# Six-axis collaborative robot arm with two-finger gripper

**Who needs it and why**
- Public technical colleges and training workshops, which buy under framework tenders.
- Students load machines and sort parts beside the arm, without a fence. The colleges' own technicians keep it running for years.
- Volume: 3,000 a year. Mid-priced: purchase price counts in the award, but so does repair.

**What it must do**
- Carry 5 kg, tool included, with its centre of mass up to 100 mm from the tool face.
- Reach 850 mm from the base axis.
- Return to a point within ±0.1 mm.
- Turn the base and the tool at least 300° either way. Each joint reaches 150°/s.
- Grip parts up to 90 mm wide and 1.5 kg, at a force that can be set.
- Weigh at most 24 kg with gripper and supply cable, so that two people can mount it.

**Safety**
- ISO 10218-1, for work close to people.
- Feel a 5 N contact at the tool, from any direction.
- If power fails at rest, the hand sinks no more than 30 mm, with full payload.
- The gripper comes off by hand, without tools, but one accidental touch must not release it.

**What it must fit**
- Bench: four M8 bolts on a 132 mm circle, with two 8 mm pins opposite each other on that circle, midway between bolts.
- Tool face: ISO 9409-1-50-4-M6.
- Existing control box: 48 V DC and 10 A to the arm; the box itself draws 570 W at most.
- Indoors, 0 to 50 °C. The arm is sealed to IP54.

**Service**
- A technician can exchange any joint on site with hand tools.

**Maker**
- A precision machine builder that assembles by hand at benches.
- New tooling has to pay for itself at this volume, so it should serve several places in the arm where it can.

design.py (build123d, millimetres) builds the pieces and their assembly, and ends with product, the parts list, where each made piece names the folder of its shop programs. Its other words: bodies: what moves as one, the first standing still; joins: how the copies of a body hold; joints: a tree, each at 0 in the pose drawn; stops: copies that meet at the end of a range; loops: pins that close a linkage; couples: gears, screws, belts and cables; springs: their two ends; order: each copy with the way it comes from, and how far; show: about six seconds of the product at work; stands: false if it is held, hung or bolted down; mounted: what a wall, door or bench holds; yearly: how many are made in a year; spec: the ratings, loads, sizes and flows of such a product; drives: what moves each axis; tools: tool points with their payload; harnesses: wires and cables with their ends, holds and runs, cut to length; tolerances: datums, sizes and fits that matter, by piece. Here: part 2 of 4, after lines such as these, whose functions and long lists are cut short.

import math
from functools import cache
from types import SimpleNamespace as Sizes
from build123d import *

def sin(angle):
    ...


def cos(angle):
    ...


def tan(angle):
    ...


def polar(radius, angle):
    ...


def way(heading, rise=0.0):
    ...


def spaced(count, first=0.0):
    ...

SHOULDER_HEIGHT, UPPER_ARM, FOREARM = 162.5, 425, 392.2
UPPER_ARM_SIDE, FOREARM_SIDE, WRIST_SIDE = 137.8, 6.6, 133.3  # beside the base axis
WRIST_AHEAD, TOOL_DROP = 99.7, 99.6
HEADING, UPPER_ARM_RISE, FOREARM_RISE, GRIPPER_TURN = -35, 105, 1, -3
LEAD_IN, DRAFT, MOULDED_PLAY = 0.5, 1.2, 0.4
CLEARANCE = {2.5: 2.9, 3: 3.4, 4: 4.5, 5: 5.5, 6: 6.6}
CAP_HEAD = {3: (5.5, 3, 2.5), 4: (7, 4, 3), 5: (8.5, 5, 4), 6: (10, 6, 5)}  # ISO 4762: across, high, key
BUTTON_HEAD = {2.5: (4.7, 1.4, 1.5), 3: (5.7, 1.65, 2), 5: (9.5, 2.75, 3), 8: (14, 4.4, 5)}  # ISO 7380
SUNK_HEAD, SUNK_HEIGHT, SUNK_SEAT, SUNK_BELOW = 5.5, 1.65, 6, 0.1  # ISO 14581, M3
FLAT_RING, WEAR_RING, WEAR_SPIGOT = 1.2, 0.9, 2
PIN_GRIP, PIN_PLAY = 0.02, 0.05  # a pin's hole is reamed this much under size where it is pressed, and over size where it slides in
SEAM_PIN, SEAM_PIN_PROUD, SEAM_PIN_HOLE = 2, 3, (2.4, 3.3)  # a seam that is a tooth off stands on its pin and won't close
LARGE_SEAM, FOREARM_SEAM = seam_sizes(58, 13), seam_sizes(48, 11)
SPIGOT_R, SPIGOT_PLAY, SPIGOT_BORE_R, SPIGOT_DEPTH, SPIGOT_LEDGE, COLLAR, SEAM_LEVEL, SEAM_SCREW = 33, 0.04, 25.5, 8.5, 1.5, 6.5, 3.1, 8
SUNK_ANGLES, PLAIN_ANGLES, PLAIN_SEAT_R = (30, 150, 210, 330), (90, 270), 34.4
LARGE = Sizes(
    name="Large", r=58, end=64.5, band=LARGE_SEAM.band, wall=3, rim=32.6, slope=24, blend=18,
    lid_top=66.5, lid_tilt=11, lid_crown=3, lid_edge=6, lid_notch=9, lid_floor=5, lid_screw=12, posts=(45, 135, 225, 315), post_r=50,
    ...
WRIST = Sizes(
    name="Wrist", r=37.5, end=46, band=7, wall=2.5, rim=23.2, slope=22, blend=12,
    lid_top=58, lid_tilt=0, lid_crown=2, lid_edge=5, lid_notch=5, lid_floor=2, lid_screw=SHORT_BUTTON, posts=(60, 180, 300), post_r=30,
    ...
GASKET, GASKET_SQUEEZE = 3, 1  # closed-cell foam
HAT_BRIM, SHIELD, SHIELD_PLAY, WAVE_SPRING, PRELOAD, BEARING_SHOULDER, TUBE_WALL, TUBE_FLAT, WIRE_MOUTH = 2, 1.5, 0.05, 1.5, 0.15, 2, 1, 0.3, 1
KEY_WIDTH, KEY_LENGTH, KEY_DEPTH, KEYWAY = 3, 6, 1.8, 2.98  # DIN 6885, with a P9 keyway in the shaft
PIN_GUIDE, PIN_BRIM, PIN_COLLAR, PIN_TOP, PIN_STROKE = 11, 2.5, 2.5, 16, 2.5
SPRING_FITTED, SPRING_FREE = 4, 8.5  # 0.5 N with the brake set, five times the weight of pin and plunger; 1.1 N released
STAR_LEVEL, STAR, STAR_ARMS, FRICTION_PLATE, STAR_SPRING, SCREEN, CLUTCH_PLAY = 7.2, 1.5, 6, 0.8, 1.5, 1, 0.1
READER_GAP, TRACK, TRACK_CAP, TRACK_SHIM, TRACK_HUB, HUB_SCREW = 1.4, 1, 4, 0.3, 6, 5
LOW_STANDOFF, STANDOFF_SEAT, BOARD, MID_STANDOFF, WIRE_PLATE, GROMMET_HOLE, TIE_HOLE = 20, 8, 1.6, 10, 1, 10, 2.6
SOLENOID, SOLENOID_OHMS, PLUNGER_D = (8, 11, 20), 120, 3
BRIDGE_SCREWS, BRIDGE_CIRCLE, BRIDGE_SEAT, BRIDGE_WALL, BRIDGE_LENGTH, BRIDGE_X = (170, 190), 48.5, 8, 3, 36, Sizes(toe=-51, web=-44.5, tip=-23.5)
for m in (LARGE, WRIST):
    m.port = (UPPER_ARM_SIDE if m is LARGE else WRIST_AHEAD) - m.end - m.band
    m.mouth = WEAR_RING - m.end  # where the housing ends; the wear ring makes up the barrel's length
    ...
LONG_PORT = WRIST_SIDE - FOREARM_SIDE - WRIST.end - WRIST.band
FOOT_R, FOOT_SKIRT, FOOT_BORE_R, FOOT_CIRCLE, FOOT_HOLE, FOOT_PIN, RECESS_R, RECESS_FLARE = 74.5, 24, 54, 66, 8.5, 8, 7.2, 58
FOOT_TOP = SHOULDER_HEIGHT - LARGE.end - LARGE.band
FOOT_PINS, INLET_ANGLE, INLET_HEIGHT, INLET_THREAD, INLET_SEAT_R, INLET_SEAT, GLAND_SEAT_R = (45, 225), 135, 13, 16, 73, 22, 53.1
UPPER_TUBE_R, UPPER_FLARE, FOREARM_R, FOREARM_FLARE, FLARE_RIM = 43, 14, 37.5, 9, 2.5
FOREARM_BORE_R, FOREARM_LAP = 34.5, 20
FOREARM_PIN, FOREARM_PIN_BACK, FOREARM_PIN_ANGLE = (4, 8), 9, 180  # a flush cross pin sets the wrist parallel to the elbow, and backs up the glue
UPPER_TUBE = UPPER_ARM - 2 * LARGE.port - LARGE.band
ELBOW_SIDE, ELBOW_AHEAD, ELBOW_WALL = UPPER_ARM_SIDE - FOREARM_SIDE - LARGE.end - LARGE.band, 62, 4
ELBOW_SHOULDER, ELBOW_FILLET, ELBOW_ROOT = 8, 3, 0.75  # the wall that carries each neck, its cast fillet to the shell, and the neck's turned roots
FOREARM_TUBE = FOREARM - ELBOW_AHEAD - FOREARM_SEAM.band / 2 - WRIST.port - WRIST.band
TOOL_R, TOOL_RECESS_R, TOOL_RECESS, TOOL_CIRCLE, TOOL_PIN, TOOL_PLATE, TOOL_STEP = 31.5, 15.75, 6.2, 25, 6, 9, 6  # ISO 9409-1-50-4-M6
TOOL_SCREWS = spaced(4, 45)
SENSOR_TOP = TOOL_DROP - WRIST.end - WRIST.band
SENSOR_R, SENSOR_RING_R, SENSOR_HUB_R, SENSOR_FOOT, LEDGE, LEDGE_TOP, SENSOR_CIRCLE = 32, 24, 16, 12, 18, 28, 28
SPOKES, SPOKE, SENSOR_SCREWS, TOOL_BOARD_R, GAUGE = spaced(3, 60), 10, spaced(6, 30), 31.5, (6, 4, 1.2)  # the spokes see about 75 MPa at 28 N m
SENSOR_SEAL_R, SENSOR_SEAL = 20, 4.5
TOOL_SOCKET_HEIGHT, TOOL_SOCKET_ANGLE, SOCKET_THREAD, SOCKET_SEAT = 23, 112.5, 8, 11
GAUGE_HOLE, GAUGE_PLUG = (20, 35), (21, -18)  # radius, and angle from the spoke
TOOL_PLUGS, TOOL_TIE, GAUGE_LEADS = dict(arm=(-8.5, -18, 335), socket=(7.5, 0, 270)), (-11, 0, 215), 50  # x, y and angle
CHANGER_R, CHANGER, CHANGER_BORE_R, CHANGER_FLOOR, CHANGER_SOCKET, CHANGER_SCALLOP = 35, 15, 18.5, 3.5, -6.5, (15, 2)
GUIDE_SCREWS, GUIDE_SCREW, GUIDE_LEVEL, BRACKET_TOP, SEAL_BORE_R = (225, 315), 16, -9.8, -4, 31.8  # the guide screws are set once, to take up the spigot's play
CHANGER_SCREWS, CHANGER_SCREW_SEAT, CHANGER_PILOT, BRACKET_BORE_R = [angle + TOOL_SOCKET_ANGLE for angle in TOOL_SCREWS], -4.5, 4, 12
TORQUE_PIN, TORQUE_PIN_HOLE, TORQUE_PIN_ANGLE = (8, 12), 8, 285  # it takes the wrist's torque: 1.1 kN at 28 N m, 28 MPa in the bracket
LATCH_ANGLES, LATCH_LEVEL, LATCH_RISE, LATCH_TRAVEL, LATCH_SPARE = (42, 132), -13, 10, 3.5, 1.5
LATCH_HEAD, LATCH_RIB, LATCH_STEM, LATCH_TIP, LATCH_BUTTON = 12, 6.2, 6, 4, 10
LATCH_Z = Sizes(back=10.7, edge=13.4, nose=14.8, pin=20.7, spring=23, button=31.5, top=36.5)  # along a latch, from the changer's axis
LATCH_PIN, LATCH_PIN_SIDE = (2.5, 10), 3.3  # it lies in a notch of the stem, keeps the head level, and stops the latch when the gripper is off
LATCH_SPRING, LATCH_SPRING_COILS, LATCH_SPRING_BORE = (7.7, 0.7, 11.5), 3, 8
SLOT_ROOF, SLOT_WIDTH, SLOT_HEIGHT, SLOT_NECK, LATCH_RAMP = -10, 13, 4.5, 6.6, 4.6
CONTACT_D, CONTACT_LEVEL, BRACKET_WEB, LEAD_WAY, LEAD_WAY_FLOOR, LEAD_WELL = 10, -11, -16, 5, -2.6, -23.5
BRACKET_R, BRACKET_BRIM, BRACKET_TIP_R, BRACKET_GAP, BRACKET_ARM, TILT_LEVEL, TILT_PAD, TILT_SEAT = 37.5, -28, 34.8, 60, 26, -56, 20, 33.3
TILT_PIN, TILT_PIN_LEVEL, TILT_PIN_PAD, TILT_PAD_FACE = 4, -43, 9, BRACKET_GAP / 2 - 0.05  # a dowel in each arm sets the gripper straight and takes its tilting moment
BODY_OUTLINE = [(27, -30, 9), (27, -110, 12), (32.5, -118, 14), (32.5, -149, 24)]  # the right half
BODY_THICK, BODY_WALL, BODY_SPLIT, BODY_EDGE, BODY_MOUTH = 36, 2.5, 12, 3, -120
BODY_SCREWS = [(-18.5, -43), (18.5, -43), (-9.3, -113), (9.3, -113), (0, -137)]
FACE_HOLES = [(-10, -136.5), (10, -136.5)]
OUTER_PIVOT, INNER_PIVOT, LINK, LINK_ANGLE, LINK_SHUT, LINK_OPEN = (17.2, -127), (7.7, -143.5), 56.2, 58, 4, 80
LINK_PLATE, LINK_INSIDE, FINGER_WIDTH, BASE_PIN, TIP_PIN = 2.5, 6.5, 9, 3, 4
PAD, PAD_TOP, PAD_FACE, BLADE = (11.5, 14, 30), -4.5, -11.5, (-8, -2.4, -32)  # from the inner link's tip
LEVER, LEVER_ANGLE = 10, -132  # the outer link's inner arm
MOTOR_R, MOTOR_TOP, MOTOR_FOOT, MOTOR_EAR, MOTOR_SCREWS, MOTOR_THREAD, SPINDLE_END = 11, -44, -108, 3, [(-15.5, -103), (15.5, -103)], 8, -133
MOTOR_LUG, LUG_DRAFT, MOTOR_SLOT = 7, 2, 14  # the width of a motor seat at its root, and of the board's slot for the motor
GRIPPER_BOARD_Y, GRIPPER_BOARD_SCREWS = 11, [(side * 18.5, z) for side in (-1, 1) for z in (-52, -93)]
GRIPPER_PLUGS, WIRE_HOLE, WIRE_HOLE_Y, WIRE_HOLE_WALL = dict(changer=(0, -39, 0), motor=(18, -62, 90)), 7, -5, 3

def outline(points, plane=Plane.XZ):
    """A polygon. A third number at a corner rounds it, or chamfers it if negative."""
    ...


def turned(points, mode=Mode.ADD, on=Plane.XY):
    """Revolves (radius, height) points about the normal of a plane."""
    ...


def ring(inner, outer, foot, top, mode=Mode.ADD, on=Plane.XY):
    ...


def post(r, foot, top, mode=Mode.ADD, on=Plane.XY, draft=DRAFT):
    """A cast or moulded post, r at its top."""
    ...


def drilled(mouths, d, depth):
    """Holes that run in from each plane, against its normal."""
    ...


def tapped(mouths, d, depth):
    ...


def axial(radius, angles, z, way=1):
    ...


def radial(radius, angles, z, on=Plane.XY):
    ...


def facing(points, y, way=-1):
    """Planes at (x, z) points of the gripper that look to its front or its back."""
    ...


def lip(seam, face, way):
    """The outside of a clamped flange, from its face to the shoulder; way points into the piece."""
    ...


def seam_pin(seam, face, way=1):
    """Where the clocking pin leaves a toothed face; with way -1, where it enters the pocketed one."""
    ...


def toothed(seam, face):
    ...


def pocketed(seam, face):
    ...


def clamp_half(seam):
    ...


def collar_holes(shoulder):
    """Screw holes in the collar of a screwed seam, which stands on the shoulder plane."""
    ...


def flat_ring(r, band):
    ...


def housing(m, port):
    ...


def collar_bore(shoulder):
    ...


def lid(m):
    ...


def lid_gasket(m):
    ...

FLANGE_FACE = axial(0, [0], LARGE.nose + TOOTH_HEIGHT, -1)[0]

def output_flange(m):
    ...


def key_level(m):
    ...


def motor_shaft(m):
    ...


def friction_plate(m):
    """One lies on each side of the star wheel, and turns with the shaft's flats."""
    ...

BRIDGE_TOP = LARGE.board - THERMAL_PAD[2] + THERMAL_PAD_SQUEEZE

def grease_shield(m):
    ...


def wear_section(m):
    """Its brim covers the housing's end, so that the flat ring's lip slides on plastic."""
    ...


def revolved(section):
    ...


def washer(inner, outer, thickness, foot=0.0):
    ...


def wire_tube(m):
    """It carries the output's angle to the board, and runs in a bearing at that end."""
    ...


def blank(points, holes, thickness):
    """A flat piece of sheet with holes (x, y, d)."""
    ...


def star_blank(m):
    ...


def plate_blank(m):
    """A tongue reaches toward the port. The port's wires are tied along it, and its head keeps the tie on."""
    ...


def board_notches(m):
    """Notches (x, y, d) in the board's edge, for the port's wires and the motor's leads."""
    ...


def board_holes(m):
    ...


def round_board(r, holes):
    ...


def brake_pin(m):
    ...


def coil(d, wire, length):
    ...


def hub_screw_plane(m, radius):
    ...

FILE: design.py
def make_plunger():
    with BuildPart() as plunger:
        ring(0, PLUNGER_D / 2, PIN_TOP - LOW_STANDOFF - BOARD, SOLENOID[2] + 1)
        ring(0, 2.5, 4, 10)
    return plunger.part


def make_key():
    with BuildPart() as key:
        with BuildSketch():
            SlotOverall(KEY_LENGTH, KEY_WIDTH)
        extrude(amount=KEY_WIDTH)
    return key.part


def standoff(length):
    with BuildPart() as spacer:
        with BuildSketch():
            RegularPolygon(2.5, 6, major_radius=False, rotation=30)
        extrude(amount=length)
        ring(0, 1.5, -6, 0)
        drilled([Plane.XY.offset(length)], 3, 8)
    return spacer.part


def screw(d, length, head, top, key):
    with BuildPart() as bolt:
        turned([(0, -length), (d / 2, -length, -0.12 * d), *head, (0, top)])
        with BuildSketch(Plane.XY.offset(top)):
            RegularPolygon(key / 2, 6, major_radius=False)
        extrude(amount=-0.4 * d, mode=Mode.SUBTRACT)
    return bolt.part


def cap_screw(d, length):
    across, high, key = CAP_HEAD[d]
    return screw(d, length, [(d / 2, 0), (across / 2, 0), (across / 2, high, -0.08 * d)], high, key)


def button_screw(d, length):
    across, high, key = BUTTON_HEAD[d]
    return screw(d, length, [(d / 2, 0), (across / 2, 0), (across / 2, 0.15 * high), (0.4 * across, 0.65 * high), (0.25 * across, high)], high, key)


def sunk_screw(length):
    return screw(3, length, [(1.5, -SUNK_HEIGHT), (SUNK_HEAD / 2, SUNK_HEAD / 2 - 1.5 - SUNK_HEIGHT), (SUNK_HEAD / 2, 0)], 0, 2)


def set_screw(d, length):
    return screw(d, length, [(d / 2, 0)], 0, d / 2)


def dowel(d, length):
    return revolved([(0, 0), (d / 2, 0, -0.1 * d), (d / 2, length, -0.1 * d), (0, length)])


# ================================================================ foot, tubes and elbow
FOOT_FACE = axial(0, [INLET_ANGLE], FOOT_TOP + LARGE.band / 2, -1)[0]
TUBE_FACES = [axial(0, [0], 0, -1)[0], Plane.XY.offset(UPPER_TUBE)]


def foot_outside():
    return [(FOOT_R - LEAD_IN, 0), (FOOT_R, LEAD_IN), (FOOT_R, FOOT_SKIRT - 1, 6), (LARGE.r, FOOT_TOP)]


def foot_inside():
    return [(FOOT_BORE_R + LEAD_IN, 0), (FOOT_BORE_R, LEAD_IN), (FOOT_BORE_R, FOOT_TOP - 12, 6), (LARGE_SEAM.bore, FOOT_TOP - 5, 2), (LARGE_SEAM.bore, FOOT_TOP + LARGE.band / 2)]


def recess_outline():
    apex, reach = FOOT_CIRCLE - RECESS_R / sin(RECESS_FLARE), 25
    return [(apex + reach, reach * tan(RECESS_FLARE)), (apex, 0, RECESS_R), (apex + reach, -reach * tan(RECESS_FLARE))]


def make_foot():
    face = FOOT_TOP + LARGE.band / 2
    with BuildPart() as foot:
        turned(foot_outside() + lip(LARGE_SEAM, face, -1)[::-1] + foot_inside()[::-1], on=axial(0, [45], 0)[0])
        pocketed(LARGE_SEAM, FOOT_FACE)
        for floor in axial(0, spaced(4), FOOT_SKIRT):
            extrude(outline(recess_outline(), floor), FOOT_TOP, mode=Mode.SUBTRACT)
        drilled(axial(FOOT_CIRCLE, spaced(4), FOOT_SKIRT), FOOT_HOLE, FOOT_SKIRT)  # for four M8 bolts on a 132 mm circle
        drilled(axial(FOOT_CIRCLE, FOOT_PINS, 0, -1), FOOT_PIN, 10)  # locating pins
        drilled(radial(FOOT_R + 1, [INLET_ANGLE], INLET_HEIGHT), INLET_SEAT, FOOT_R + 1 - INLET_SEAT_R)  # the base socket's seat
        drilled(radial(FOOT_R, [INLET_ANGLE], INLET_HEIGHT), INLET_THREAD, FOOT_R - FOOT_BORE_R + 2)
    return foot.part


def make_base_socket():
    return revolved([(0, -10), (INLET_THREAD / 2, -10), (INLET_THREAD / 2, 0), (10.5, 0), (10.5, 3, -0.5), (8.5, 3), (8.5, 12, -0.5), (7, 12), (7, 4), (0, 4)])


def make_base_gland():
    """It grips the socket's leads inside the foot"""
    with BuildPart() as gland:
        turned([(0, -8), (INLET_THREAD / 2, -8), (INLET_THREAD / 2, 0), (7.6, 0), (7.6, 5.5), (10.6, 5.5), (10.6, 19), (7.6, 25), (0, 25)])
        with BuildSketch():
            RegularPolygon(9.5, 6, major_radius=False)
        extrude(amount=3.5)
        turned([(0, -8), (5.5, -8), (5.5, 14), (2, 18), (2, 25), (0, 25)], Mode.SUBTRACT)
    return gland.part


def flared_end(seam, tube_r, flare):
    """From the band's edge down the flare to the plain tube."""
    rim = seam.band / 2 + FLARE_RIM
    return [(seam.r, seam.band / 2), (seam.r, rim, 2), (tube_r, rim + flare, 14)]


def upper_tube_outside():
    half = flared_end(LARGE_SEAM, UPPER_TUBE_R, UPPER_FLARE)
    return half + [(r, UPPER_TUBE - z, *corner) for r, z, *corner in reversed(half)]


def make_upper_arm_tube():
    seam = LARGE_SEAM
    with BuildPart() as tube:
        turned([(seam.bore, 0), *lip(seam, 0, 1), *upper_tube_outside(), *lip(seam, UPPER_TUBE, -1)[::-1], (seam.bore, UPPER_TUBE)])
        for face in TUBE_FACES:
            toothed(seam, face)
    return tube.part


def forearm_outside():
    return flared_end(FOREARM_SEAM, FOREARM_R, FOREARM_FLARE) + [(FOREARM_R, FOREARM_TUBE)]


def forearm_inside():
    return [(FOREARM_BORE_R + LEAD_IN, FOREARM_TUBE), (FOREARM_BORE_R, FOREARM_TUBE - LEAD_IN), (FOREARM_BORE_R, 36), (FOREARM_SEAM.bore, 26)]


def forearm_pin(radius, end=0.0):
    """Where the cross pin passes that radius; end is the height of the tube's end."""
    return radial(radius, [FOREARM_PIN_ANGLE], end - FOREARM_PIN_BACK)


def make_forearm_tube():
    seam = FOREARM_SEAM
    with BuildPart() as tube:
        turned([(seam.bore, 0), *lip(seam, 0, 1), *forearm_outside(), *forearm_inside()])
        toothed(seam, TUBE_FACES[0])
        drilled(forearm_pin(FOREARM_R, FOREARM_TUBE), FOREARM_PIN[0] - PIN_GRIP, FOREARM_PIN[1])
    return tube.part


FOREARM_END, FOREARM_BRIM = WRIST.band + SPIGOT_DEPTH - COLLAR, 0.4


def forearm_end_outside():
    """The end that is bonded and pinned into the forearm tube and carries the wrist's spigot"""
    plug, spigot, brim = FOREARM_BORE_R - 0.05, SPIGOT_R - SPIGOT_PLAY, WRIST.r - FLAT_RING
    return [(plug - LEAD_IN, -FOREARM_LAP), (plug, LEAD_IN - FOREARM_LAP), (plug, 0), (brim, 0), (brim, FOREARM_BRIM), (spigot, FOREARM_BRIM), (spigot, FOREARM_END - LEAD_IN), (spigot - LEAD_IN, FOREARM_END)]


def forearm_end_inside():
    return [(FOREARM_BORE_R - 2.5, -FOREARM_LAP), (FOREARM_BORE_R - 2.5, -6), (SPIGOT_BORE_R + 0.5, -1), (SPIGOT_BORE_R + 0.5, FOREARM_END)]


def make_forearm_end():
    with BuildPart() as end:
        turned(forearm_end_outside() + forearm_end_inside()[::-1])
        drilled(radial(SPIGOT_R, SUNK_ANGLES + PLAIN_ANGLES, WRIST.band - SEAM_LEVEL), 3, SEAM_SCREW)
        drilled(forearm_pin(FOREARM_BORE_R), FOREARM_PIN[0] + PIN_PLAY, FOREARM_PIN[1])
    return end.part


ELBOW_ENDS = [(LARGE_SEAM, axial(0, [0], 0, -1)[0]), (FOREARM_SEAM, Plane((ELBOW_AHEAD, 0, ELBOW_SIDE), x_dir=(0, 0, 1), z_dir=(1, 0, 0)))]


def elbow_bend(wall=0.0):
    """Circles that fan through a right angle and narrow from the elbow joint to the forearm."""
    corner = Vector(ELBOW_AHEAD, 0, 0)
    with BuildPart() as bend:
        for angle in range(0, 91, 10):
            back, throat = (corner + Vector(-(ELBOW_AHEAD + way * LARGE.r) * cos(angle), 0, (ELBOW_SIDE + way * FOREARM_SEAM.r) * sin(angle)) for way in (1, -1))
            with BuildSketch(Plane((back + throat) / 2, x_dir=throat - back, z_dir=(throat - back).cross(Vector(0, 1, 0)))):
                Circle((throat - back).length / 2 - wall)
        loft()
    return bend.part


def elbow_core(prints=1.0):
    with BuildPart() as core:
        add(elbow_bend(ELBOW_WALL))
        for seam, shoulder in ELBOW_ENDS:
            split(bisect_by=shoulder.offset(-ELBOW_SHOULDER), keep=Keep.BOTTOM)
        fillet(core.faces().filter_by(GeomType.PLANE).edges(), ELBOW_FILLET)
        for seam, shoulder in ELBOW_ENDS:
            ring(0, seam.bore, -ELBOW_SHOULDER - 1, seam.band / 2 + prints, on=shoulder)
    return core.part


def make_elbow():
    with BuildPart() as elbow:
        add(elbow_bend())
        for seam, shoulder in ELBOW_ENDS:
            turned([(0, seam.band / 2), *lip(seam, seam.band / 2, -1), (0, 0)], on=shoulder)
            fillet([edge for edge in elbow.edges().filter_by(GeomType.CIRCLE) if math.isclose(edge.radius, seam.neck)], ELBOW_ROOT)
            pocketed(seam, -shoulder.offset(seam.band / 2))
        add(elbow_core(), mode=Mode.SUBTRACT)
    return elbow.part


# ================================================================ sensing tool flange
def sensor_outside():
    collar = WRIST.r - FLAT_RING
    return [(WRIST.r - 2, TOOL_STEP), (WRIST.r, TOOL_STEP + 2), (WRIST.r, SENSOR_TOP), (collar, SENSOR_TOP), (collar, SENSOR_TOP + COLLAR)]


def sensor_bores():
    """From the wrist's side down to the ledge, and from the tool's side up to it"""
    return ([*collar_bore(SENSOR_TOP), (SENSOR_R, SENSOR_TOP + COLLAR - SPIGOT_DEPTH), (SENSOR_R, LEDGE_TOP), (SENSOR_RING_R, LEDGE_TOP), (SENSOR_RING_R, LEDGE)],
            [(SENSOR_R + LEAD_IN, TOOL_STEP), (SENSOR_R, TOOL_STEP + LEAD_IN), (SENSOR_R, LEDGE)])


def make_sensor_housing():
    upper, lower = sensor_bores()
    with BuildPart() as sleeve:
        turned(sensor_outside() + upper + lower[::-1])
        collar_holes(Plane.XY.offset(SENSOR_TOP))
        drilled(axial(SENSOR_CIRCLE, SENSOR_SCREWS, LEDGE_TOP), CLEARANCE[3], LEDGE_TOP - LEDGE)
        drilled(axial(SENSOR_CIRCLE, SENSOR_SCREWS, LEDGE_TOP), 6, 5)
        drilled(axial(SENSOR_CIRCLE, SPOKES, LEDGE_TOP), 3, LEDGE_TOP - LEDGE)
        drilled(radial(WRIST.r, [0], TOOL_SOCKET_HEIGHT), SOCKET_SEAT, 0.5)
        drilled(radial(WRIST.r, [0], TOOL_SOCKET_HEIGHT), SOCKET_THREAD, WRIST.r - SENSOR_RING_R + 1)
    return sleeve.part


def tool_flange_outside():
    root = (SENSOR_FOOT - TOOL_PLATE) / 2 - 0.25
    return [(TOOL_R - LEAD_IN, 0), (TOOL_R, LEAD_IN), (TOOL_R, TOOL_PLATE), (SENSOR_HUB_R - root, TOOL_PLATE, root), (SENSOR_HUB_R - root, SENSOR_FOOT, root), (SENSOR_R - SPIGOT_PLAY, SENSOR_FOOT),
            (SENSOR_R - SPIGOT_PLAY, LEDGE - LEAD_IN), (SENSOR_R - SPIGOT_PLAY - LEAD_IN, LEDGE)]


def sensor_windows():
    """The slots between the spokes: centre-line radius, width, and each one's first and last angle"""
    radius, width = (SENSOR_RING_R + SENSOR_HUB_R) / 2 + 0.25, SENSOR_RING_R - SENSOR_HUB_R
    margin = math.degrees(math.asin((SPOKE + width) / 2 / radius))
    return radius, width, [(angle + margin, angle + 360 / len(SPOKES) - margin) for angle in SPOKES]


def make_tool_flange():
    radius, width, windows = sensor_windows()
    with BuildPart() as flange:
        turned([(0, TOOL_RECESS), (TOOL_RECESS_R, TOOL_RECESS), (TOOL_RECESS_R, 0, -LEAD_IN), *tool_flange_outside(), (0, LEDGE)])
        with BuildSketch(Plane.XY.offset(SENSOR_FOOT)):
            for first, last in windows:
                SlotArc(Edge.make_circle(radius, start_angle=first, end_angle=last), width)
        extrude(amount=LEDGE - SENSOR_FOOT, mode=Mode.SUBTRACT)
        drilled(axial(TOOL_CIRCLE, TOOL_SCREWS, TOOL_PLATE), 6, TOOL_PLATE)
        drilled(axial(TOOL_CIRCLE, [0], TOOL_PLATE), TOOL_PIN, TOOL_PLATE)
        drilled(axial(SENSOR_CIRCLE, SENSOR_SCREWS, LEDGE), 3, LEDGE - SENSOR_FOOT)
    return flange.part


def make_sensor_seal():
    """Soft foam in the gap behind the tool plate; it shuts the way to the spokes, and the backs of the tool's threads."""
    return washer(SENSOR_SEAL_R, SENSOR_R + 0.5, SENSOR_SEAL)


def tool_board_holes():
    (radius, turn), (x, y, heading) = GAUGE_HOLE, TOOL_TIE
    tie = [(x + dx, y + dy, TIE_HOLE) for dx, dy in (polar(2.8, heading + side) for side in (90, -90))]
    return [*((*polar(SENSOR_CIRCLE, a), 3.2) for a in SPOKES), *((*polar(radius, a + turn), 4) for a in SPOKES), (17, 0, 7), *tie]


def make_tool_board():
    return round_board(TOOL_BOARD_R, tool_board_holes())


def make_strain_gauge():
    with BuildPart() as gauge:
        Box(*GAUGE, align=(Align.CENTER, Align.CENTER, Align.MIN))
    return gauge.part


def make_tool_socket():
    with BuildPart() as socket:  # M8, eight pins
        ring(0, SOCKET_THREAD / 2, -5, 8)
        with BuildSketch():
            RegularPolygon(4.5, 6, major_radius=False)
        extrude(amount=2.5)
    return socket.part


PLUG_LEVEL, PLUG_TAIL = 13, 14


def make_tool_plug():
    with BuildPart() as plug:  # M8, angled; the cable leaves along -y
        turned([(SOCKET_THREAD / 2, 4), (5, 4), (5, 9), (4.5, 9), (4.5, 17.5, 1.5), (0, 17.5), (0, 8), (SOCKET_THREAD / 2, 8)])
        turned([(0, 0), (4, 0), (3, PLUG_TAIL, 0.5), (0, PLUG_TAIL)], on=facing([(0, PLUG_LEVEL)], 0)[0])
    return plug.part


# ================================================================ changer and gripper
def changer_outside():
    pilot = TOOL_RECESS_R - 0.02
    return [(pilot - LEAD_IN, CHANGER_PILOT), (pilot, CHANGER_PILOT - LEAD_IN), (pilot, 0), (CHANGER_R, 0, -0.8), (CHANGER_R, -CHANGER)]


def changer_inside():
    return [(CHANGER_BORE_R + 0.3, -CHANGER), (CHANGER_BORE_R, 0.3 - CHANGER), (CHANGER_BORE_R, -CHANGER_FLOOR)]


def latch_planes(along=0.0):
    """Each latch's axis is z, and x its upper side."""
    return [Plane((0, 0, LATCH_LEVEL), x_dir=way(angle, LATCH_RISE + 90), z_dir=way(angle, LATCH_RISE)).offset(along) for angle in LATCH_ANGLES]


def latch_bores():
    """Diameter and floor of the button's guide, the spring's room and the stem's guide."""
    return [(LATCH_BUTTON, LATCH_Z.button - LATCH_TRAVEL), (LATCH_SPRING_BORE, LATCH_Z.spring), (LATCH_STEM, CHANGER_BORE_R - 1)]


def latch_pins():
    spots = [plane.from_local_coords((0, LATCH_PIN_SIDE, 0)) for plane in latch_planes(LATCH_Z.pin)]
    return [Plane((spot.X, spot.Y, -CHANGER), z_dir=(0, 0, -1)) for spot in spots]


def torque_pin(z, way=1):
    return axial(TOOL_CIRCLE, [TORQUE_PIN_ANGLE], z, way)


def make_changer():
    with BuildPart() as changer:
        turned([(0, CHANGER_PILOT), *changer_outside(), *changer_inside(), (0, -CHANGER_FLOOR)])
        drilled(axial(TOOL_CIRCLE, CHANGER_SCREWS, 0), CLEARANCE[6], CHANGER)
        drilled(axial(TOOL_CIRCLE, CHANGER_SCREWS, CHANGER_SCREW_SEAT), 10.5, CHANGER)
        drilled(axial(TOOL_CIRCLE, [TOOL_SOCKET_ANGLE], 0), TOOL_PIN - PIN_GRIP, 7)
        drilled(radial(CHANGER_R, GUIDE_SCREWS, GUIDE_LEVEL), 4, CHANGER_R - CHANGER_BORE_R + 1)
        for d, floor in latch_bores():
            drilled(latch_planes(LATCH_Z.top), d, LATCH_Z.top - floor)
        drilled(latch_pins(), LATCH_PIN[0] - PIN_GRIP, LATCH_PIN[1] + 0.5)
        drilled(torque_pin(-CHANGER, -1), TORQUE_PIN[0] + PIN_PLAY, TORQUE_PIN_HOLE)
        half, rise = CHANGER_SCALLOP
        with BuildSketch(facing([(0, -CHANGER)], -SEAL_BORE_R)[0]):
            with BuildLine():
                ThreePointArc((-half, 0), (0, rise), (half, 0))
                Line((half, 0), (-half, 0))
            make_face()
        extrude(amount=CHANGER_R - SEAL_BORE_R, mode=Mode.SUBTRACT)
        socket = radial(CHANGER_R, [180], CHANGER_SOCKET)
        drilled(socket, SOCKET_SEAT, 0.5)
        drilled(socket, SOCKET_THREAD, 6.5)
        drilled(socket, SOCKET_THREAD - 0.5, 7.5)
        drilled(socket, LEAD_WAY - 0.5, CHANGER_R + LEAD_WELL)
        drilled([Plane((LEAD_WELL, 0, 0))], LEAD_WAY, LEAD_WAY / 2 - CHANGER_SOCKET)
        with BuildSketch(Plane((LEAD_WELL / 2, 0, LEAD_WAY_FLOOR))):  # the socket's leads run under the tool face to the contacts
            SlotCenterToCenter(-LEAD_WELL, LEAD_WAY)
        extrude(amount=CHANGER_PILOT - LEAD_WAY_FLOOR, mode=Mode.SUBTRACT)
        drilled([Plane.XY.offset(CHANGER_PILOT)], CONTACT_D, CHANGER_PILOT + CHANGER_FLOOR)
    return changer.part


def latch_outside():
    z, head, stem, tip, end = LATCH_Z, LATCH_HEAD / 2, LATCH_STEM / 2 - 0.02, (LATCH_TIP + PIN_GRIP) / 2, LATCH_Z.top
    return [(head, z.back), (head, z.edge), (stem, z.nose), (stem, z.button), (tip, z.button), (tip, end - 0.3), (tip - 0.3, end)]


def latch_notch():
    """The floor of the notch for the pin, and its two ends."""
    reach = LATCH_PIN[0] / 2 + 0.15
    return LATCH_PIN_SIDE - LATCH_PIN[0] / 2 - PIN_PLAY, LATCH_Z.pin - reach - LATCH_SPARE, LATCH_Z.pin + reach + LATCH_TRAVEL + 0.4


def make_changer_latch():
    floor, first, last = latch_notch()
    with BuildPart() as latch:
        turned([(0, LATCH_Z.back), *latch_outside(), (0, LATCH_Z.top)])
        split(bisect_by=Plane.YZ.offset(-LATCH_RIB / 2))
        with Locations(*[Rot(0, -LATCH_RISE, 0) * Pos(SLOT_ROOF - LATCH_LEVEL, side * (LATCH_RIB + LATCH_HEAD) / 2) for side in (1, -1)]):  # the two bearing faces
            Box(LATCH_HEAD, LATCH_HEAD, LATCH_Z.pin, align=(Align.MIN, Align.CENTER, Align.MIN), mode=Mode.SUBTRACT)
        with Locations((0, floor, first)):
            Box(LATCH_STEM, LATCH_STEM, last - first, align=(Align.CENTER, Align.MIN, Align.MIN), mode=Mode.SUBTRACT)
    return latch.part


def button_outside():
    r = LATCH_BUTTON / 2 - 0.03
    return [(r - 0.3, LATCH_Z.button), (r, LATCH_Z.button + 0.3), (r, LATCH_Z.top - 0.3), (r - 0.3, LATCH_Z.top)]


def make_latch_button():
    return revolved([(LATCH_TIP / 2, LATCH_Z.button), *button_outside(), (LATCH_TIP / 2, LATCH_Z.top)])


def make_latch_spring():
    return coil(*LATCH_SPRING[:2], LATCH_Z.button - LATCH_Z.spring)


def make_contact_pins():
    """Four sprung pins, drawn as the pads press them in"""
    with BuildPart() as block:
        ring(0, CONTACT_D / 2 - 0.03, CONTACT_LEVEL + 2, 0.5)
        ring(0, CONTACT_D / 2 + 1, -CHANGER_FLOOR - 1, -CHANGER_FLOOR)
        for k, angle in enumerate(spaced(4)):
            ring(0, 0.45, 0, 2, on=axial(1.4 * k, [angle], CONTACT_LEVEL)[0])
    return block.part


def make_contact_pads():
    """The plug whose face carries the four gilt contact pads, drawn plain"""
    with BuildPart() as block:
        ring(0, CONTACT_D / 2 - 0.03, BRACKET_ROOF, CONTACT_LEVEL)
        ring(0, CONTACT_D / 2 + 1, BRACKET_WEB, BRACKET_WEB + 1)
    return block.part


def make_changer_seal():
    return washer(SEAL_BORE_R, CHANGER_R + 0.3, GASKET)


BRACKET_SHOULDER, BRACKET_ROOF, BRACKET_TIP = GASKET_SQUEEZE - GASKET - CHANGER, -CHANGER - 5, TILT_LEVEL - BRACKET_ARM / 2


def bracket_spigot():
    spigot = CHANGER_BORE_R - 0.02
    return [(spigot - LEAD_IN, BRACKET_TOP), (spigot, BRACKET_TOP - LEAD_IN), (spigot, -CHANGER), (SEAL_BORE_R, -CHANGER), (SEAL_BORE_R, BRACKET_SHOULDER), (CHANGER_R + 0.3, BRACKET_SHOULDER)]


def bracket_bore():
    """The ramp that pushes the latches aside as the gripper goes on, the room for their heads, and the contacts' seat"""
    return [(BRACKET_BORE_R + LATCH_RAMP, BRACKET_TOP), (BRACKET_BORE_R, BRACKET_TOP - LATCH_RAMP), (BRACKET_BORE_R, BRACKET_WEB), (CONTACT_D / 2, BRACKET_WEB, -0.3), (CONTACT_D / 2, BRACKET_ROOF)]


def bracket_form(spigot, bore):
    """A hollow cone with two round-ended arms, whose inner faces are still as cast."""
    roof, inner, half = BRACKET_ROOF, BRACKET_GAP / 2 - 0.2, BRACKET_ARM / 2
    lean = (roof - BRACKET_TIP) * tan(0.8)
    with BuildPart() as fork:
        turned([(0, roof + 1), (CHANGER_R - 1, roof + 1), (BRACKET_R - 0.05, BRACKET_BRIM), (BRACKET_R - 0.6, TILT_LEVEL + 5, 80), (BRACKET_TIP_R, BRACKET_TIP - 1), (0, BRACKET_TIP - 1)], on=axial(0, [90], 0)[0])
        extrude(outline([(-half - 3, roof + 2), (-half, BRACKET_TIP, half), (half, BRACKET_TIP, half), (half + 3, roof + 2)], Plane.YZ), 2 * BRACKET_R, both=True, mode=Mode.INTERSECT)
        extrude(outline([(lean - inner, roof + 2), (-inner, BRACKET_TIP - 1), (inner, BRACKET_TIP - 1), (inner - lean, roof + 2)]), 2 * BRACKET_R, both=True, mode=Mode.SUBTRACT)
    with BuildPart() as form:
        turned([*bore[::-1], *spigot, (BRACKET_R, BRACKET_BRIM), (BRACKET_R - 3.5, BRACKET_BRIM), (BRACKET_R - 5, roof, 1.5)], on=axial(0, [90], 0)[0])
        add(fork.part)
    return form.part


def make_gripper_bracket():
    with BuildPart() as bracket:
        add(bracket_form(bracket_spigot(), bracket_bore()))
        with BuildSketch(Plane.XY.offset(BRACKET_BRIM)):
            Rectangle(BRACKET_GAP, 2 * BRACKET_ARM)
        extrude(amount=BRACKET_TIP - BRACKET_BRIM, mode=Mode.SUBTRACT)
        drilled(radial(BRACKET_R, (0, 180), TILT_LEVEL), CLEARANCE[5], 10)
        drilled(radial(BRACKET_R, (0, 180), TILT_LEVEL), 10, BRACKET_R - TILT_SEAT)
        drilled(radial(BRACKET_R, (0, 180), TILT_PIN_LEVEL), TILT_PIN - PIN_GRIP, 10)
        drilled(torque_pin(-CHANGER), TORQUE_PIN[0] - PIN_GRIP, -CHANGER - BRACKET_ROOF)
        with BuildSketch(*radial(0, LATCH_ANGLES, SLOT_ROOF)):
            Rectangle(SLOT_HEIGHT, SLOT_WIDTH, align=(Align.MAX, Align.CENTER))
            Rectangle(-SLOT_ROOF, SLOT_NECK, align=(Align.MIN, Align.CENTER))
        extrude(amount=CHANGER_BORE_R + 1, mode=Mode.SUBTRACT)
    return bracket.part


def body_outline(y, way, inset=0.0):
    half = [(x - inset, z + (inset if z < BODY_MOUTH else -inset if z > TILT_LEVEL else 0), r - inset * (z != BODY_OUTLINE[1][1])) for x, z, r in BODY_OUTLINE]
    return outline([(x, -way * z, r) for x, z, r in half + [(-x, z, r) for x, z, r in reversed(half)]], facing([(0, 0)], y, way)[0])


@cache
def body_skin():
    with BuildPart() as skin:
        for way in (1, -1):
            extrude(body_outline(0, way), BODY_THICK / 2, taper=DRAFT)
        ends = skin.edges().group_by(Axis.Y)
        fillet(ends[0] + ends[-1], BODY_EDGE)
    return skin.part


BODY_FLOOR = BODY_THICK / 2 - BODY_WALL
PIVOTS = [(side * x, z) for side in (1, -1) for x, z in (OUTER_PIVOT, INNER_PIVOT)]
PIVOT_BOSS, PIVOT_DEPTH = LINK_INSIDE + LINK_PLATE + 0.2, 5.5
TILT_PADS = [(pad, d / 2) for z, d in ((TILT_LEVEL, TILT_PAD), (TILT_PIN_LEVEL, TILT_PIN_PAD)) for pad in radial(TILT_PAD_FACE, (0, 180), z)]


def motor_lugs():
    """The motor's seats, which lead the screw's thrust into the side walls"""
    (x, z), half, wall = MOTOR_SCREWS[1], MOTOR_LUG / 2, BODY_OUTLINE[0][0] - BODY_WALL / 2
    with BuildPart() as lugs:
        root = outline([(x - half, z - half, 3), (wall, z - half), (wall, z + half), (x - half, z + half, 3)], facing([(0, 0)], BODY_FLOOR)[0])
        extrude(root, BODY_FLOOR - MOTOR_EAR, taper=LUG_DRAFT)
        mirror(about=Plane.YZ)
    return lugs.part

def body_room(way):
    """The room in the body (way 1) or in its front cover (way -1), less its bosses"""
    bosses = [(BODY_SCREWS, 2.7, -BODY_SPLIT), (PIVOTS, 3.4, way * PIVOT_BOSS)]
    if way > 0:
        bosses += [(GRIPPER_BOARD_SCREWS, 2.7, GRIPPER_BOARD_Y)]
    with BuildPart() as room:
        extrude(body_outline(-BODY_SPLIT, way, BODY_WALL + 0.2), BODY_FLOOR + way * BODY_SPLIT, taper=DRAFT)
        if way > 0:  # the mouth for the links
            extrude(outline([(-BODY_SPLIT, BODY_MOUTH + 1), (BODY_SPLIT, BODY_MOUTH), (BODY_SPLIT, 1.3 * BODY_MOUTH), (-BODY_SPLIT, 1.3 * BODY_MOUTH - 2)], Plane.YZ), BRACKET_R, both=True)
        for points, r, top in bosses:
            for root in facing(points, 0, -way):
                post(r, -BODY_FLOOR - 1, -way * top, Mode.SUBTRACT, root, 0.8)
        if way > 0:
            add(motor_lugs(), mode=Mode.SUBTRACT)
    return room.part


def body_outside():
    with BuildPart() as outside:
        add(body_skin())
        split(bisect_by=Plane.ZX.offset(-BODY_SPLIT))
        for pad, r in TILT_PADS:
            turned([(0, -4), (r + 0.35, -4), (r, 0, -LEAD_IN), (0, 0)], on=pad)
    return outside.part


def make_gripper_body():
    with BuildPart() as body:
        add(body_outside())
        add(body_room(1), mode=Mode.SUBTRACT)
        tapped(facing(BODY_SCREWS, -BODY_SPLIT), 2.5, 7)
        tapped(facing(MOTOR_SCREWS, MOTOR_EAR), 3, MOTOR_THREAD)
        tapped(facing(GRIPPER_BOARD_SCREWS, GRIPPER_BOARD_Y), 2.5, 4.2)
        drilled(facing(PIVOTS, PIVOT_BOSS), BASE_PIN - PIN_GRIP, PIVOT_DEPTH)
        drilled(radial(TILT_PAD_FACE, (0, 180), TILT_LEVEL), 5, 7)
        drilled(radial(TILT_PAD_FACE, (0, 180), TILT_PIN_LEVEL), TILT_PIN, 6.3)
        drilled([Plane((0, WIRE_HOLE_Y, BODY_OUTLINE[0][1]))], WIRE_HOLE, WIRE_HOLE_WALL + 1)  # wire hole
    return body.part


def cover_form():
    with BuildPart() as form:
        add(body_skin())
        split(bisect_by=Plane.ZX.offset(-BODY_SPLIT), keep=Keep.BOTTOM)
        add(body_room(-1), mode=Mode.SUBTRACT)
        for root in facing(PIVOTS, 0, 1):
            post(3.4, -BODY_FLOOR - 1, -PIVOT_BOSS, on=root, draft=2)
    return form.part


def make_gripper_cover():
    with BuildPart() as cover:
        add(cover_form())
        drilled(facing(BODY_SCREWS, -BODY_THICK / 2), CLEARANCE[2.5], BODY_THICK / 2 - BODY_SPLIT)
        drilled(facing(BODY_SCREWS, -BODY_THICK / 2), 5.2, 1.5)
        drilled(facing(FACE_HOLES, -BODY_THICK / 2), 2.5, BODY_WALL)
        drilled(facing(PIVOTS, -PIVOT_BOSS, 1), BASE_PIN + 0.05, PIVOT_DEPTH)
    return cover.part


def link_holes(outer):
    return [(0, 0, BASE_PIN + 0.05), (LINK, 0, TIP_PIN - PIN_GRIP)] + [(*polar(LEVER, LEVER_ANGLE), BASE_PIN - PIN_GRIP)] * outer


def link_plate(outer):
    with BuildPart() as plate:
        with BuildSketch() as shape:
            Polygon((0, -3.2), (LINK, -2.3), (LINK, 2.3), (0, 3.2), align=None)
            Circle(5 if outer else 4)
            with Locations((LINK, 0)):
                Circle(5 if outer else 4.2)
            if outer:
                SlotCenterPoint(polar(LEVER / 2, LEVER_ANGLE), polar(LEVER, LEVER_ANGLE), 7)
            fillet([v for v in shape.vertices() if v.X > -5 and abs(v.Y) < 5], 1.5)
        extrude(amount=LINK_PLATE)
        for x, y, d in link_holes(outer):
            drilled([Plane((x, y, LINK_PLATE))], d, LINK_PLATE)
    return plate.part


def make_outer_link():
    return link_plate(True)


def make_inner_link():
    return link_plate(False)


KNUCKLE = Vector(OUTER_PIVOT) - Vector(INNER_PIVOT)  # from the inner link's tip to the outer link's
GUARD_HALF, GUARD_SPINE = LINK_INSIDE - 0.1, (4, 32, -5.5)


def guard_outside():
    first, last, back = GUARD_SPINE
    with BuildPart() as outside:
        extrude(outline([(-4, -4, 3), (first, back, 3), (last, back, 1), (last + 2, -2, 1), (LINK - 6, -2, 1), (LINK - 2, -4, 2), (LINK + 4, -4, 3.5), (LINK + 2.5, 16.5, 1.5), (15, 16.5, 2), (3, 4, 2), (-4, 4, 3)], Plane.XY), GUARD_HALF, taper=DRAFT)
        mirror(about=Plane.XY)
        with BuildSketch():
            SlotArc(Edge.make_circle(KNUCKLE.length, Plane((LINK, 0, 0)), 60, 147), TIP_PIN + 1.6)  # the outer tip pin's way, open to both faces
            Circle(BASE_PIN / 2 + 0.1)
            with Locations((LINK, 0)):
                Circle(TIP_PIN / 2 + 0.05)
        extrude(amount=GUARD_HALF, both=True, mode=Mode.SUBTRACT)
    return outside.part


def guard_channel():
    floor, half = GUARD_SPINE[2] + 1.6, FINGER_WIDTH / 2 + 0.15
    with BuildPart() as channel:
        extrude(outline([(floor, -half), (LINK, -half - LINK * tan(0.6)), (LINK, half + LINK * tan(0.6)), (floor, half)], Plane.YZ.offset(-6)), LINK + 12)
        for start, length in ((-6, 8), (GUARD_SPINE[1] + 4, LINK - GUARD_SPINE[1] + 2)):
            extrude(outline([(floor - 3, 0.03 - half), (floor, -half), (floor, half), (floor - 3, half - 0.03)], Plane.YZ.offset(start)), length)
    return channel.part


def make_link_guard():
    with BuildPart() as guard:
        add(guard_outside())
        add(guard_channel(), mode=Mode.SUBTRACT)
    return guard.part


def finger_blank():
    inner, outer, tip = BLADE
    return ([(inner, tip, 1.5), (outer, tip, 1.5), (outer, -4, 0.5), (2.4, -4, 4), (15.6, 18.8, 4.2), (0, 22.4, 20), (-11, 18.6, 2), (-4, 3, 3), (inner, -3, 3)],
            [(0, 0, TIP_PIN + 0.05), (KNUCKLE.X, KNUCKLE.Y, TIP_PIN + 0.05)], FINGER_WIDTH)


def make_finger():
    return blank(*finger_blank())


def make_finger_pad():
    inner, outer, tip = BLADE
    with BuildPart() as pad:
        with Locations((PAD_FACE, PAD_TOP)):
            Box(PAD[0], PAD[2], PAD[1], align=(Align.MIN, Align.MAX, Align.CENTER))
        fillet(pad.edges() - pad.edges().group_by(Axis.Y)[-1], 1.5)
        extrude(outline([(inner, tip, 1.5), (outer, tip, 1.5), (outer, 0), (inner, 0)], Plane.XY), FINGER_WIDTH / 2, both=True, mode=Mode.SUBTRACT)
    return pad.part


NUT_HEIGHT, NUT_HALF = 9, LINK_INSIDE - 0.1


def nut_form():
    """The nut with a slot for each lever's pin"""
    half = [(3.9, 0, 0.5), (3.9, -3.6, 0.5), (12.8, -3.6, 2.5), (12.8, 3.6, 2.5), (5.5, 3.6, 0.5), (5.5, NUT_HEIGHT, 1)]
    near, far = OUTER_PIVOT[0] - LEVER - 0.1, OUTER_PIVOT[0] - LEVER * cos((LINK_OPEN - LINK_SHUT) / 2)
    with BuildPart() as nut:
        extrude(outline(half + [(-x, y, r) for x, y, r in reversed(half)], Plane.XY.offset(-NUT_HALF)), 2 * NUT_HALF)
        with BuildSketch():
            with Locations(((near + far) / 2, 0), (-(near + far) / 2, 0)):
                SlotCenterToCenter(far - near, BASE_PIN + 0.1)
        extrude(amount=NUT_HALF, both=True, mode=Mode.SUBTRACT)
    return nut.part


def make_gripper_nut():
    with BuildPart() as nut:
        add(nut_form())
        drilled(facing([(0, 0)], NUT_HEIGHT, 1), 6, NUT_HEIGHT)
    return nut.part


def gripper_board_blank():
    """A leg on each side of the motor, and a bridge above it"""
    half = [(MOTOR_SLOT / 2, MOTOR_TOP + 1, 1), (MOTOR_SLOT / 2, -97, 2), (22.5, -97, 2), (22.5, -47.5, 2), (14, -47.5, 2), (14, -35, 2)]
    return half + [(-x, y, r) for x, y, r in reversed(half)], [(x, y, 2.7) for x, y in GRIPPER_BOARD_SCREWS], BOARD


def make_gripper_board():
    return blank(*gripper_board_blank())


def make_gripper_motor():
    with BuildPart() as motor:
        ring(0, MOTOR_R, MOTOR_FOOT, MOTOR_TOP)
        with Locations((0, 0, MOTOR_SCREWS[0][1])):
            Box(2 * MOTOR_SCREWS[1][0] + 7, MOTOR_EAR, 8, align=(Align.CENTER, Align.MIN, Align.CENTER))
        drilled(facing(MOTOR_SCREWS, 0), CLEARANCE[3], MOTOR_EAR)
        turned([(0, MOTOR_FOOT), (2.03, MOTOR_FOOT), (2.03, MOTOR_FOOT + 3), (4.03, MOTOR_FOOT + 3), (4.03, MOTOR_FOOT + 8), (0, MOTOR_FOOT + 8)], Mode.SUBTRACT)
    return motor.part


def make_gripper_spindle():
    return revolved([(0, SPINDLE_END), (3, SPINDLE_END, -LEAD_IN), (3, MOTOR_FOOT - 0.5), (2, MOTOR_FOOT - 0.5), (2, MOTOR_FOOT + 3.03), (4, MOTOR_FOOT + 3.03), (4, MOTOR_FOOT + 7.97), (0, MOTOR_FOOT + 7.97)])


# ================================================================ the made pieces that come in several sizes
def make_large_housing():
    return housing(LARGE, LARGE.port)


def make_wrist_housing():
    return housing(WRIST, WRIST.port)


def make_long_wrist_housing():
    return housing(WRIST, LONG_PORT)


def make_large_clamp_half():
    return clamp_half(LARGE_SEAM)


def make_forearm_clamp_half():
    return clamp_half(FOREARM_SEAM)


def make_forearm_flat_ring():
    return flat_ring(FOREARM_SEAM.r, FOREARM_SEAM.band)


def make_large_flat_ring():
    return flat_ring(LARGE.r, LARGE.band)


def make_wrist_flat_ring():
    return flat_ring(WRIST.r, WRIST.band)


def make_large_lid():
    return lid(LARGE)


def make_wrist_lid():
    return lid(WRIST)


def make_large_lid_gasket():
    return lid_gasket(LARGE)


def make_wrist_lid_gasket():
    return lid_gasket(WRIST)


def make_large_wear_ring():
    return revolved(wear_section(LARGE))


def make_wrist_wear_ring():
    return revolved(wear_section(WRIST))


def make_large_output_flange():
    return output_flange(LARGE)


def make_wrist_output_flange():
    return output_flange(WRIST)


def make_large_motor_shaft():
    return motor_shaft(LARGE)


def make_wrist_motor_shaft():
    return motor_shaft(WRIST)


def make_large_grease_shield():
    return grease_shield(LARGE)


def make_wrist_grease_shield():
    return grease_shield(WRIST)


def make_large_wire_tube():
    return wire_tube(LARGE)


def make_wrist_wire_tube():
    return wire_tube(WRIST)


def make_large_brake_pin():
    return brake_pin(LARGE)


def make_wrist_brake_pin():
    return brake_pin(WRIST)


def make_large_brake_spring():
    return coil(*LARGE.pin_spring, SPRING_FITTED)


def make_wrist_brake_spring():
    return coil(*WRIST.pin_spring, SPRING_FITTED)


def make_large_star_wheel():
    return blank(*star_blank(LARGE))


def make_wrist_star_wheel():
    return blank(*star_blank(WRIST))


def make_large_brake_friction_plate():
    return friction_plate(LARGE)


def make_wrist_brake_friction_plate():
    return friction_plate(WRIST)


def make_large_wire_plate():
    return blank(*plate_blank(LARGE))


def make_wrist_wire_plate():
    return blank(*plate_blank(WRIST))


def make_large_drive_board():
    return round_board(LARGE.board_r, board_holes(LARGE) + board_notches(LARGE))


def make_wrist_drive_board():
    return round_board(WRIST.board_r, board_holes(WRIST) + board_notches(WRIST))


# ================================================================ where the modules stand
def frame(origin, z, x):
    return Plane(origin, x_dir=x, z_dir=z).location


def point(place, *at):
    return [round(v, 3) for v in (place * Pos(*at)).position]


def direction(place, *along):
    return [round(v, 6) for v in (place * Pos(*along)).position - place.position]


UP, AHEAD, ASIDE = Vector(0, 0, 1), way(HEADING), way(HEADING + 90)
ALONG_UPPER_ARM, ALONG_FOREARM = way(HEADING, UPPER_ARM_RISE), way(HEADING, FOREARM_RISE)
J1 = UP * SHOULDER_HEIGHT
J2 = J1 + ASIDE * UPPER_ARM_SIDE
J3 = J2 + ALONG_UPPER_ARM * UPPER_ARM
FOREARM_ROOT = J3 - ASIDE * (UPPER_ARM_SIDE - FOREARM_SIDE)
J4 = FOREARM_ROOT + ALONG_FOREARM * FOREARM
J5 = J4 + ASIDE * (WRIST_SIDE - FOREARM_SIDE)
J6 = J5 + AHEAD * WRIST_AHEAD
AT_UPPER_TUBE = frame(J2 + ALONG_UPPER_ARM * (LARGE.port + LARGE.band / 2), ALONG_UPPER_ARM, ASIDE)
AT_ELBOW = frame(FOREARM_ROOT + ASIDE * ELBOW_SIDE, -ASIDE, ALONG_FOREARM)
AT_FOREARM = frame(FOREARM_ROOT + ALONG_FOREARM * (ELBOW_AHEAD + FOREARM_SEAM.band / 2), ALONG_FOREARM, -ASIDE)
AT_GRIPPER = frame(J6 - UP * TOOL_DROP, UP, way(GRIPPER_TURN))
AT_TOOL = AT_GRIPPER * Rot(0, 0, TOOL_SOCKET_ANGLE)


def module(name, m, centre, lid_way, port_way, key_way, housing_link, output_link, axis, angle):
    """key_way: where the output's wide tooth or zero mark points; angle: the controller's value as drawn."""
    return Sizes(name=name, m=m, at=frame(centre, lid_way, port_way), out=frame(centre, lid_way, key_way), housing=housing_link, output=output_link, axis=axis, angle=angle, has={})


LINKS = ["foot", "shoulder link", "upper arm", "forearm", "first wrist link", "second wrist link", "tool"]
MODULES = [module("base", LARGE, J1, UP, ASIDE, way(INLET_ANGLE), 1, 0, UP, HEADING - INLET_ANGLE + 180),
           module("shoulder", LARGE, J2, ASIDE, ALONG_UPPER_ARM, UP, 2, 1, ASIDE, -UPPER_ARM_RISE),
           module("elbow", LARGE, J3, ASIDE, -ALONG_UPPER_ARM, ALONG_FOREARM, 2, 3, ASIDE, UPPER_ARM_RISE - FOREARM_RISE),
           module("wrist 1", WRIST, J4, -ASIDE, -ALONG_FOREARM, -AHEAD, 3, 4, ASIDE, FOREARM_RISE - 90),
           module("wrist 2", WRIST, J5, -AHEAD, -ASIDE, UP, 4, 5, AHEAD, -90),
           module("wrist 3", WRIST, J6, UP, -AHEAD, way(GRIPPER_TURN + TOOL_SOCKET_ANGLE), 5, 6, -UP, HEADING + 180 - GRIPPER_TURN - TOOL_SOCKET_ANGLE)]

# ================================================================ copies, in their order of assembly
PLACES, BODIES, JOINS = {}, {link: [] for link in LINKS}, []


def put(name, places, body, travel=0, come=(0, 0, 1), join=None):
    """Places copies of a piece, and gives the steps that bring them in along their own axis come. join: (the other piece, how)."""
    steps = []
    for place in places if isinstance(places, list) else [places]:
        PLACES.setdefault(name, []).append(place)
        BODIES.setdefault(body, []).append(last(name))
        if join:
            JOINS.append([last(name), last(join[0]), join[1]])
        step = {"put": [last(name)]} | (coming(place, travel, come) if travel else {})
        if steps and steps[-1].get("from") == step.get("from"):
            steps[-1]["put"] += step["put"]
        else:
            steps.append(step)
    return steps


def last(name):
    return f"{name}-{len(PLACES[name])}"


def coming(place, travel, come=(0, 0, 1)):
    return {"from": direction(place, *(math.copysign(1, travel) * v for v in come)), "travel": abs(travel)}


def unit(first, second):
    """The two parts of a bought unit go in as one."""
    return [first[0] | {"put": first[0]["put"] + second[0]["put"]}]


def group(name, steps, place, travel, come=(0, 0, 1)):
    return [{"group": name, "steps": steps}, {"put": ["@" + name]} | coming(place, travel, come)]


def on(place, planes):
    return [place * plane.location for plane in planes]


def clocking_pins(seam, place, faces, body, piece):
    return put("Seam pin", [place * seam_pin(seam, face)[0].offset(-SEAM_PIN_PROUD).location for face in faces], body, 10, join=(piece, "press"))


def build_module(j, housing_name, grommet_name="Wrist grommet"):
    """The grommet suits the wires in the shaft, which are the wrist's thin ones from the elbow on."""
    m, at, out, size = j.m, j.at, j.out, j.m.name
    fixed, output, rotor, pin, far = LINKS[j.housing], LINKS[j.output], j.name + " rotor", j.name + " brake pin", 3 * m.r + 10
    shaft, flange, board, plate = (f"{size} {piece}" for piece in ("motor shaft", "output flange", "drive board", "wire plate"))
    j.pin = at * Rot(0, 0, m.pin_angle) * Pos(m.pin_r, 0, m.deck)

    def level(z):
        return at * Pos(0, 0, z)

    def bearing(z, carrier, travel, join=None):
        return unit(put(f"{size} shaft bearing inner ring", level(z), rotor, travel, join=(shaft, "press")), put(f"{size} shaft bearing outer ring", level(z), carrier, travel, join=join))

    def heat_bridge():
        return [*put("Heat bridge", at, fixed, 60), *put("Heat bridge screw", on(at, axial(BRIDGE_CIRCLE, BRIDGE_SCREWS, BRIDGE_SEAT + BRIDGE_WALL)), fixed, 60),
                *put("Thermal pad", at * Pos((BRIDGE_X.web + BRIDGE_X.tip) / 2, 0, BRIDGE_TOP), fixed, 40, join=("Heat bridge", "glue"))]

    # The rear bearing is the fixed one, bonded against the housing's shoulder. The front one's spring holds the shaft there
    # with 160 or 60 N, more than the gear's thrust of 120 or 40 N at peak torque.
    steps = [
        *put(housing_name, at, fixed),
        *put(f"{size} stator", at, fixed, -far, join=(housing_name, "glue")),
        *group(j.name + " shaft", [*put(shaft, at, rotor), *put(f"{size} rotor", level(m.stack_foot), rotor, far, join=(shaft, "glue")), *bearing(m.rear_foot, fixed, far, (housing_name, "glue")),
                                   *put("Cam key", on(at, radial(m.cam_seat - KEY_DEPTH, [0], key_level(m))), rotor, 10, join=(shaft, "press")),
                                   *put(f"{size} tube seal", level(m.shaft_foot + m.tube_seal[1]) * Rot(180, 0, 0), rotor, 10, join=(shaft, "press"))], at, -far),
        *group(j.name + " shield", [*put(f"{size} grease shield", at, fixed, join=(housing_name, "glue")),
                                    *put(f"{size} shaft seal", at, fixed, -20, join=(f"{size} grease shield", "press"))], at, -far),
        *put(f"{size} flexspline", at, fixed, -far),
        *unit(put(f"{size} main bearing outer ring", at, fixed, -far), put(f"{size} main bearing inner ring", out, output, -far)),
        *put(f"{size} gear screw", on(at, axial(m.gear_circle, m.gear_screws, m.main_foot, -1)), fixed, 60),
        *put(f"{size} circular spline", out, output, -far),
        *put(f"{size} wave generator", at, rotor, -far, join=(shaft, "press")),
        *bearing(m.shaft_foot, output, -far),
        *put(f"{size} output seal", at, fixed, -30, join=(housing_name, "press")),
        *put(f"{size} wear ring", at, fixed, -30),  # it floats between the housing and the flat ring
        *group(j.name + " flange", [*put(flange, out, output), *clocking_pins(LARGE_SEAM, out, [FLANGE_FACE] * (m is LARGE), output, flange),
                                    *put(f"{size} wire tube", at * Rot(0, 0, m.hub_screw), output, 30, join=(flange, "glue")),
                                    *put(f"{size} bearing wave spring", level(m.shaft_foot - WAVE_SPRING), output, far)], out, -far),
        *put(f"{size} flange screw", on(out, axial(m.flange_circle, m.flange_screws, m.face - m.web, -1)), output, 40),
        *put(f"{size} brake spring", j.pin, fixed, 70),
        *put(f"{size} brake pin", j.pin, pin, 70),
        *put(f"{size} circlip", level(m.circlips[0]), rotor, 60, join=(shaft, "snap")),
        *put(f"{size} brake friction plate", level(m.star - FRICTION_PLATE), rotor, 60),
        *put(f"{size} star wheel", level(m.star) * Rot(0, 0, m.pin_angle + 180 / STAR_ARMS), j.name + " star wheel", 60),
        *put(f"{size} brake friction plate", level(m.star + STAR), rotor, 60),
        *put(f"{size} brake wave washer", level(m.screen - STAR_SPRING), rotor, 60),
        *put(f"{size} magnetic shield washer", level(m.screen), rotor, 60),  # picked from 0.6 to 1.4 thick until the star wheel slips at 1.7 or 0.33 N m, within a tenth
        *put(f"{size} circlip", level(m.circlips[1]), rotor, 60, join=(shaft, "snap")),
        *unit(put(f"{size} tube bearing outer ring", level(m.shaft_top - m.tube_bearing[3]), rotor, 60, join=(shaft, "press")),
              put(f"{size} tube bearing inner ring", level(m.shaft_top - m.tube_bearing[3]), output, 60)),
        *put("Board standoff", on(at, axial(m.post_r, m.posts, m.deck)), fixed, 70),
        *put(f"{size} encoder shim", level(m.shaft_top), rotor, 60),
        *put(f"{size} motor encoder ring", at, rotor, 60, join=(shaft, "glue")),
        *(heat_bridge() if m is LARGE else []),
        *group(j.name + " board", [*put(board, level(m.board), fixed),
                                   *unit(put("Brake solenoid", j.pin * Pos(0, 0, LOW_STANDOFF + BOARD), fixed, 20, join=(board, "solder")),
                                         put("Brake solenoid plunger", j.pin * Pos(0, 0, LOW_STANDOFF + BOARD), pin, 20))], at, 60),
        *put(f"{size} output encoder ring", at, output, 50),
        *put("Encoder set screw", on(at, hub_screw_plane(m, m.tube_r - TUBE_FLAT + HUB_SCREW)), output, 8),
        *put("Plate standoff", on(at, axial(m.post_r, m.posts, m.board + BOARD)), fixed, 50),
        *group(j.name + " plate", [*put(plate, level(m.plate), fixed), *put(grommet_name, level(m.plate), fixed, 10, join=(plate, "snap"))], at, 40),
        *put("Lid standoff" if m is LARGE else "Plate standoff", on(at, axial(m.post_r, m.top_posts, m.plate + WIRE_PLATE)), fixed, 40)]
    j.has = {piece: last(f"{size} {piece}") for piece in ("stator", "rotor", "wave generator", "flexspline", "circular spline", "star wheel", "brake friction plate", "brake spring", "brake pin", "drive board", "wire plate")}
    j.has |= {piece: last(piece) for piece in ("Brake solenoid", "Brake solenoid plunger")} | {"housing": last(housing_name), "grommet": last(grommet_name)}
    return steps


def band(name, place, link):
    # It is stretched over one piece before the next is mated, and slid home at this step
    return [put(name, place, LINKS[link])[0] | {"in_place": "opened"}]
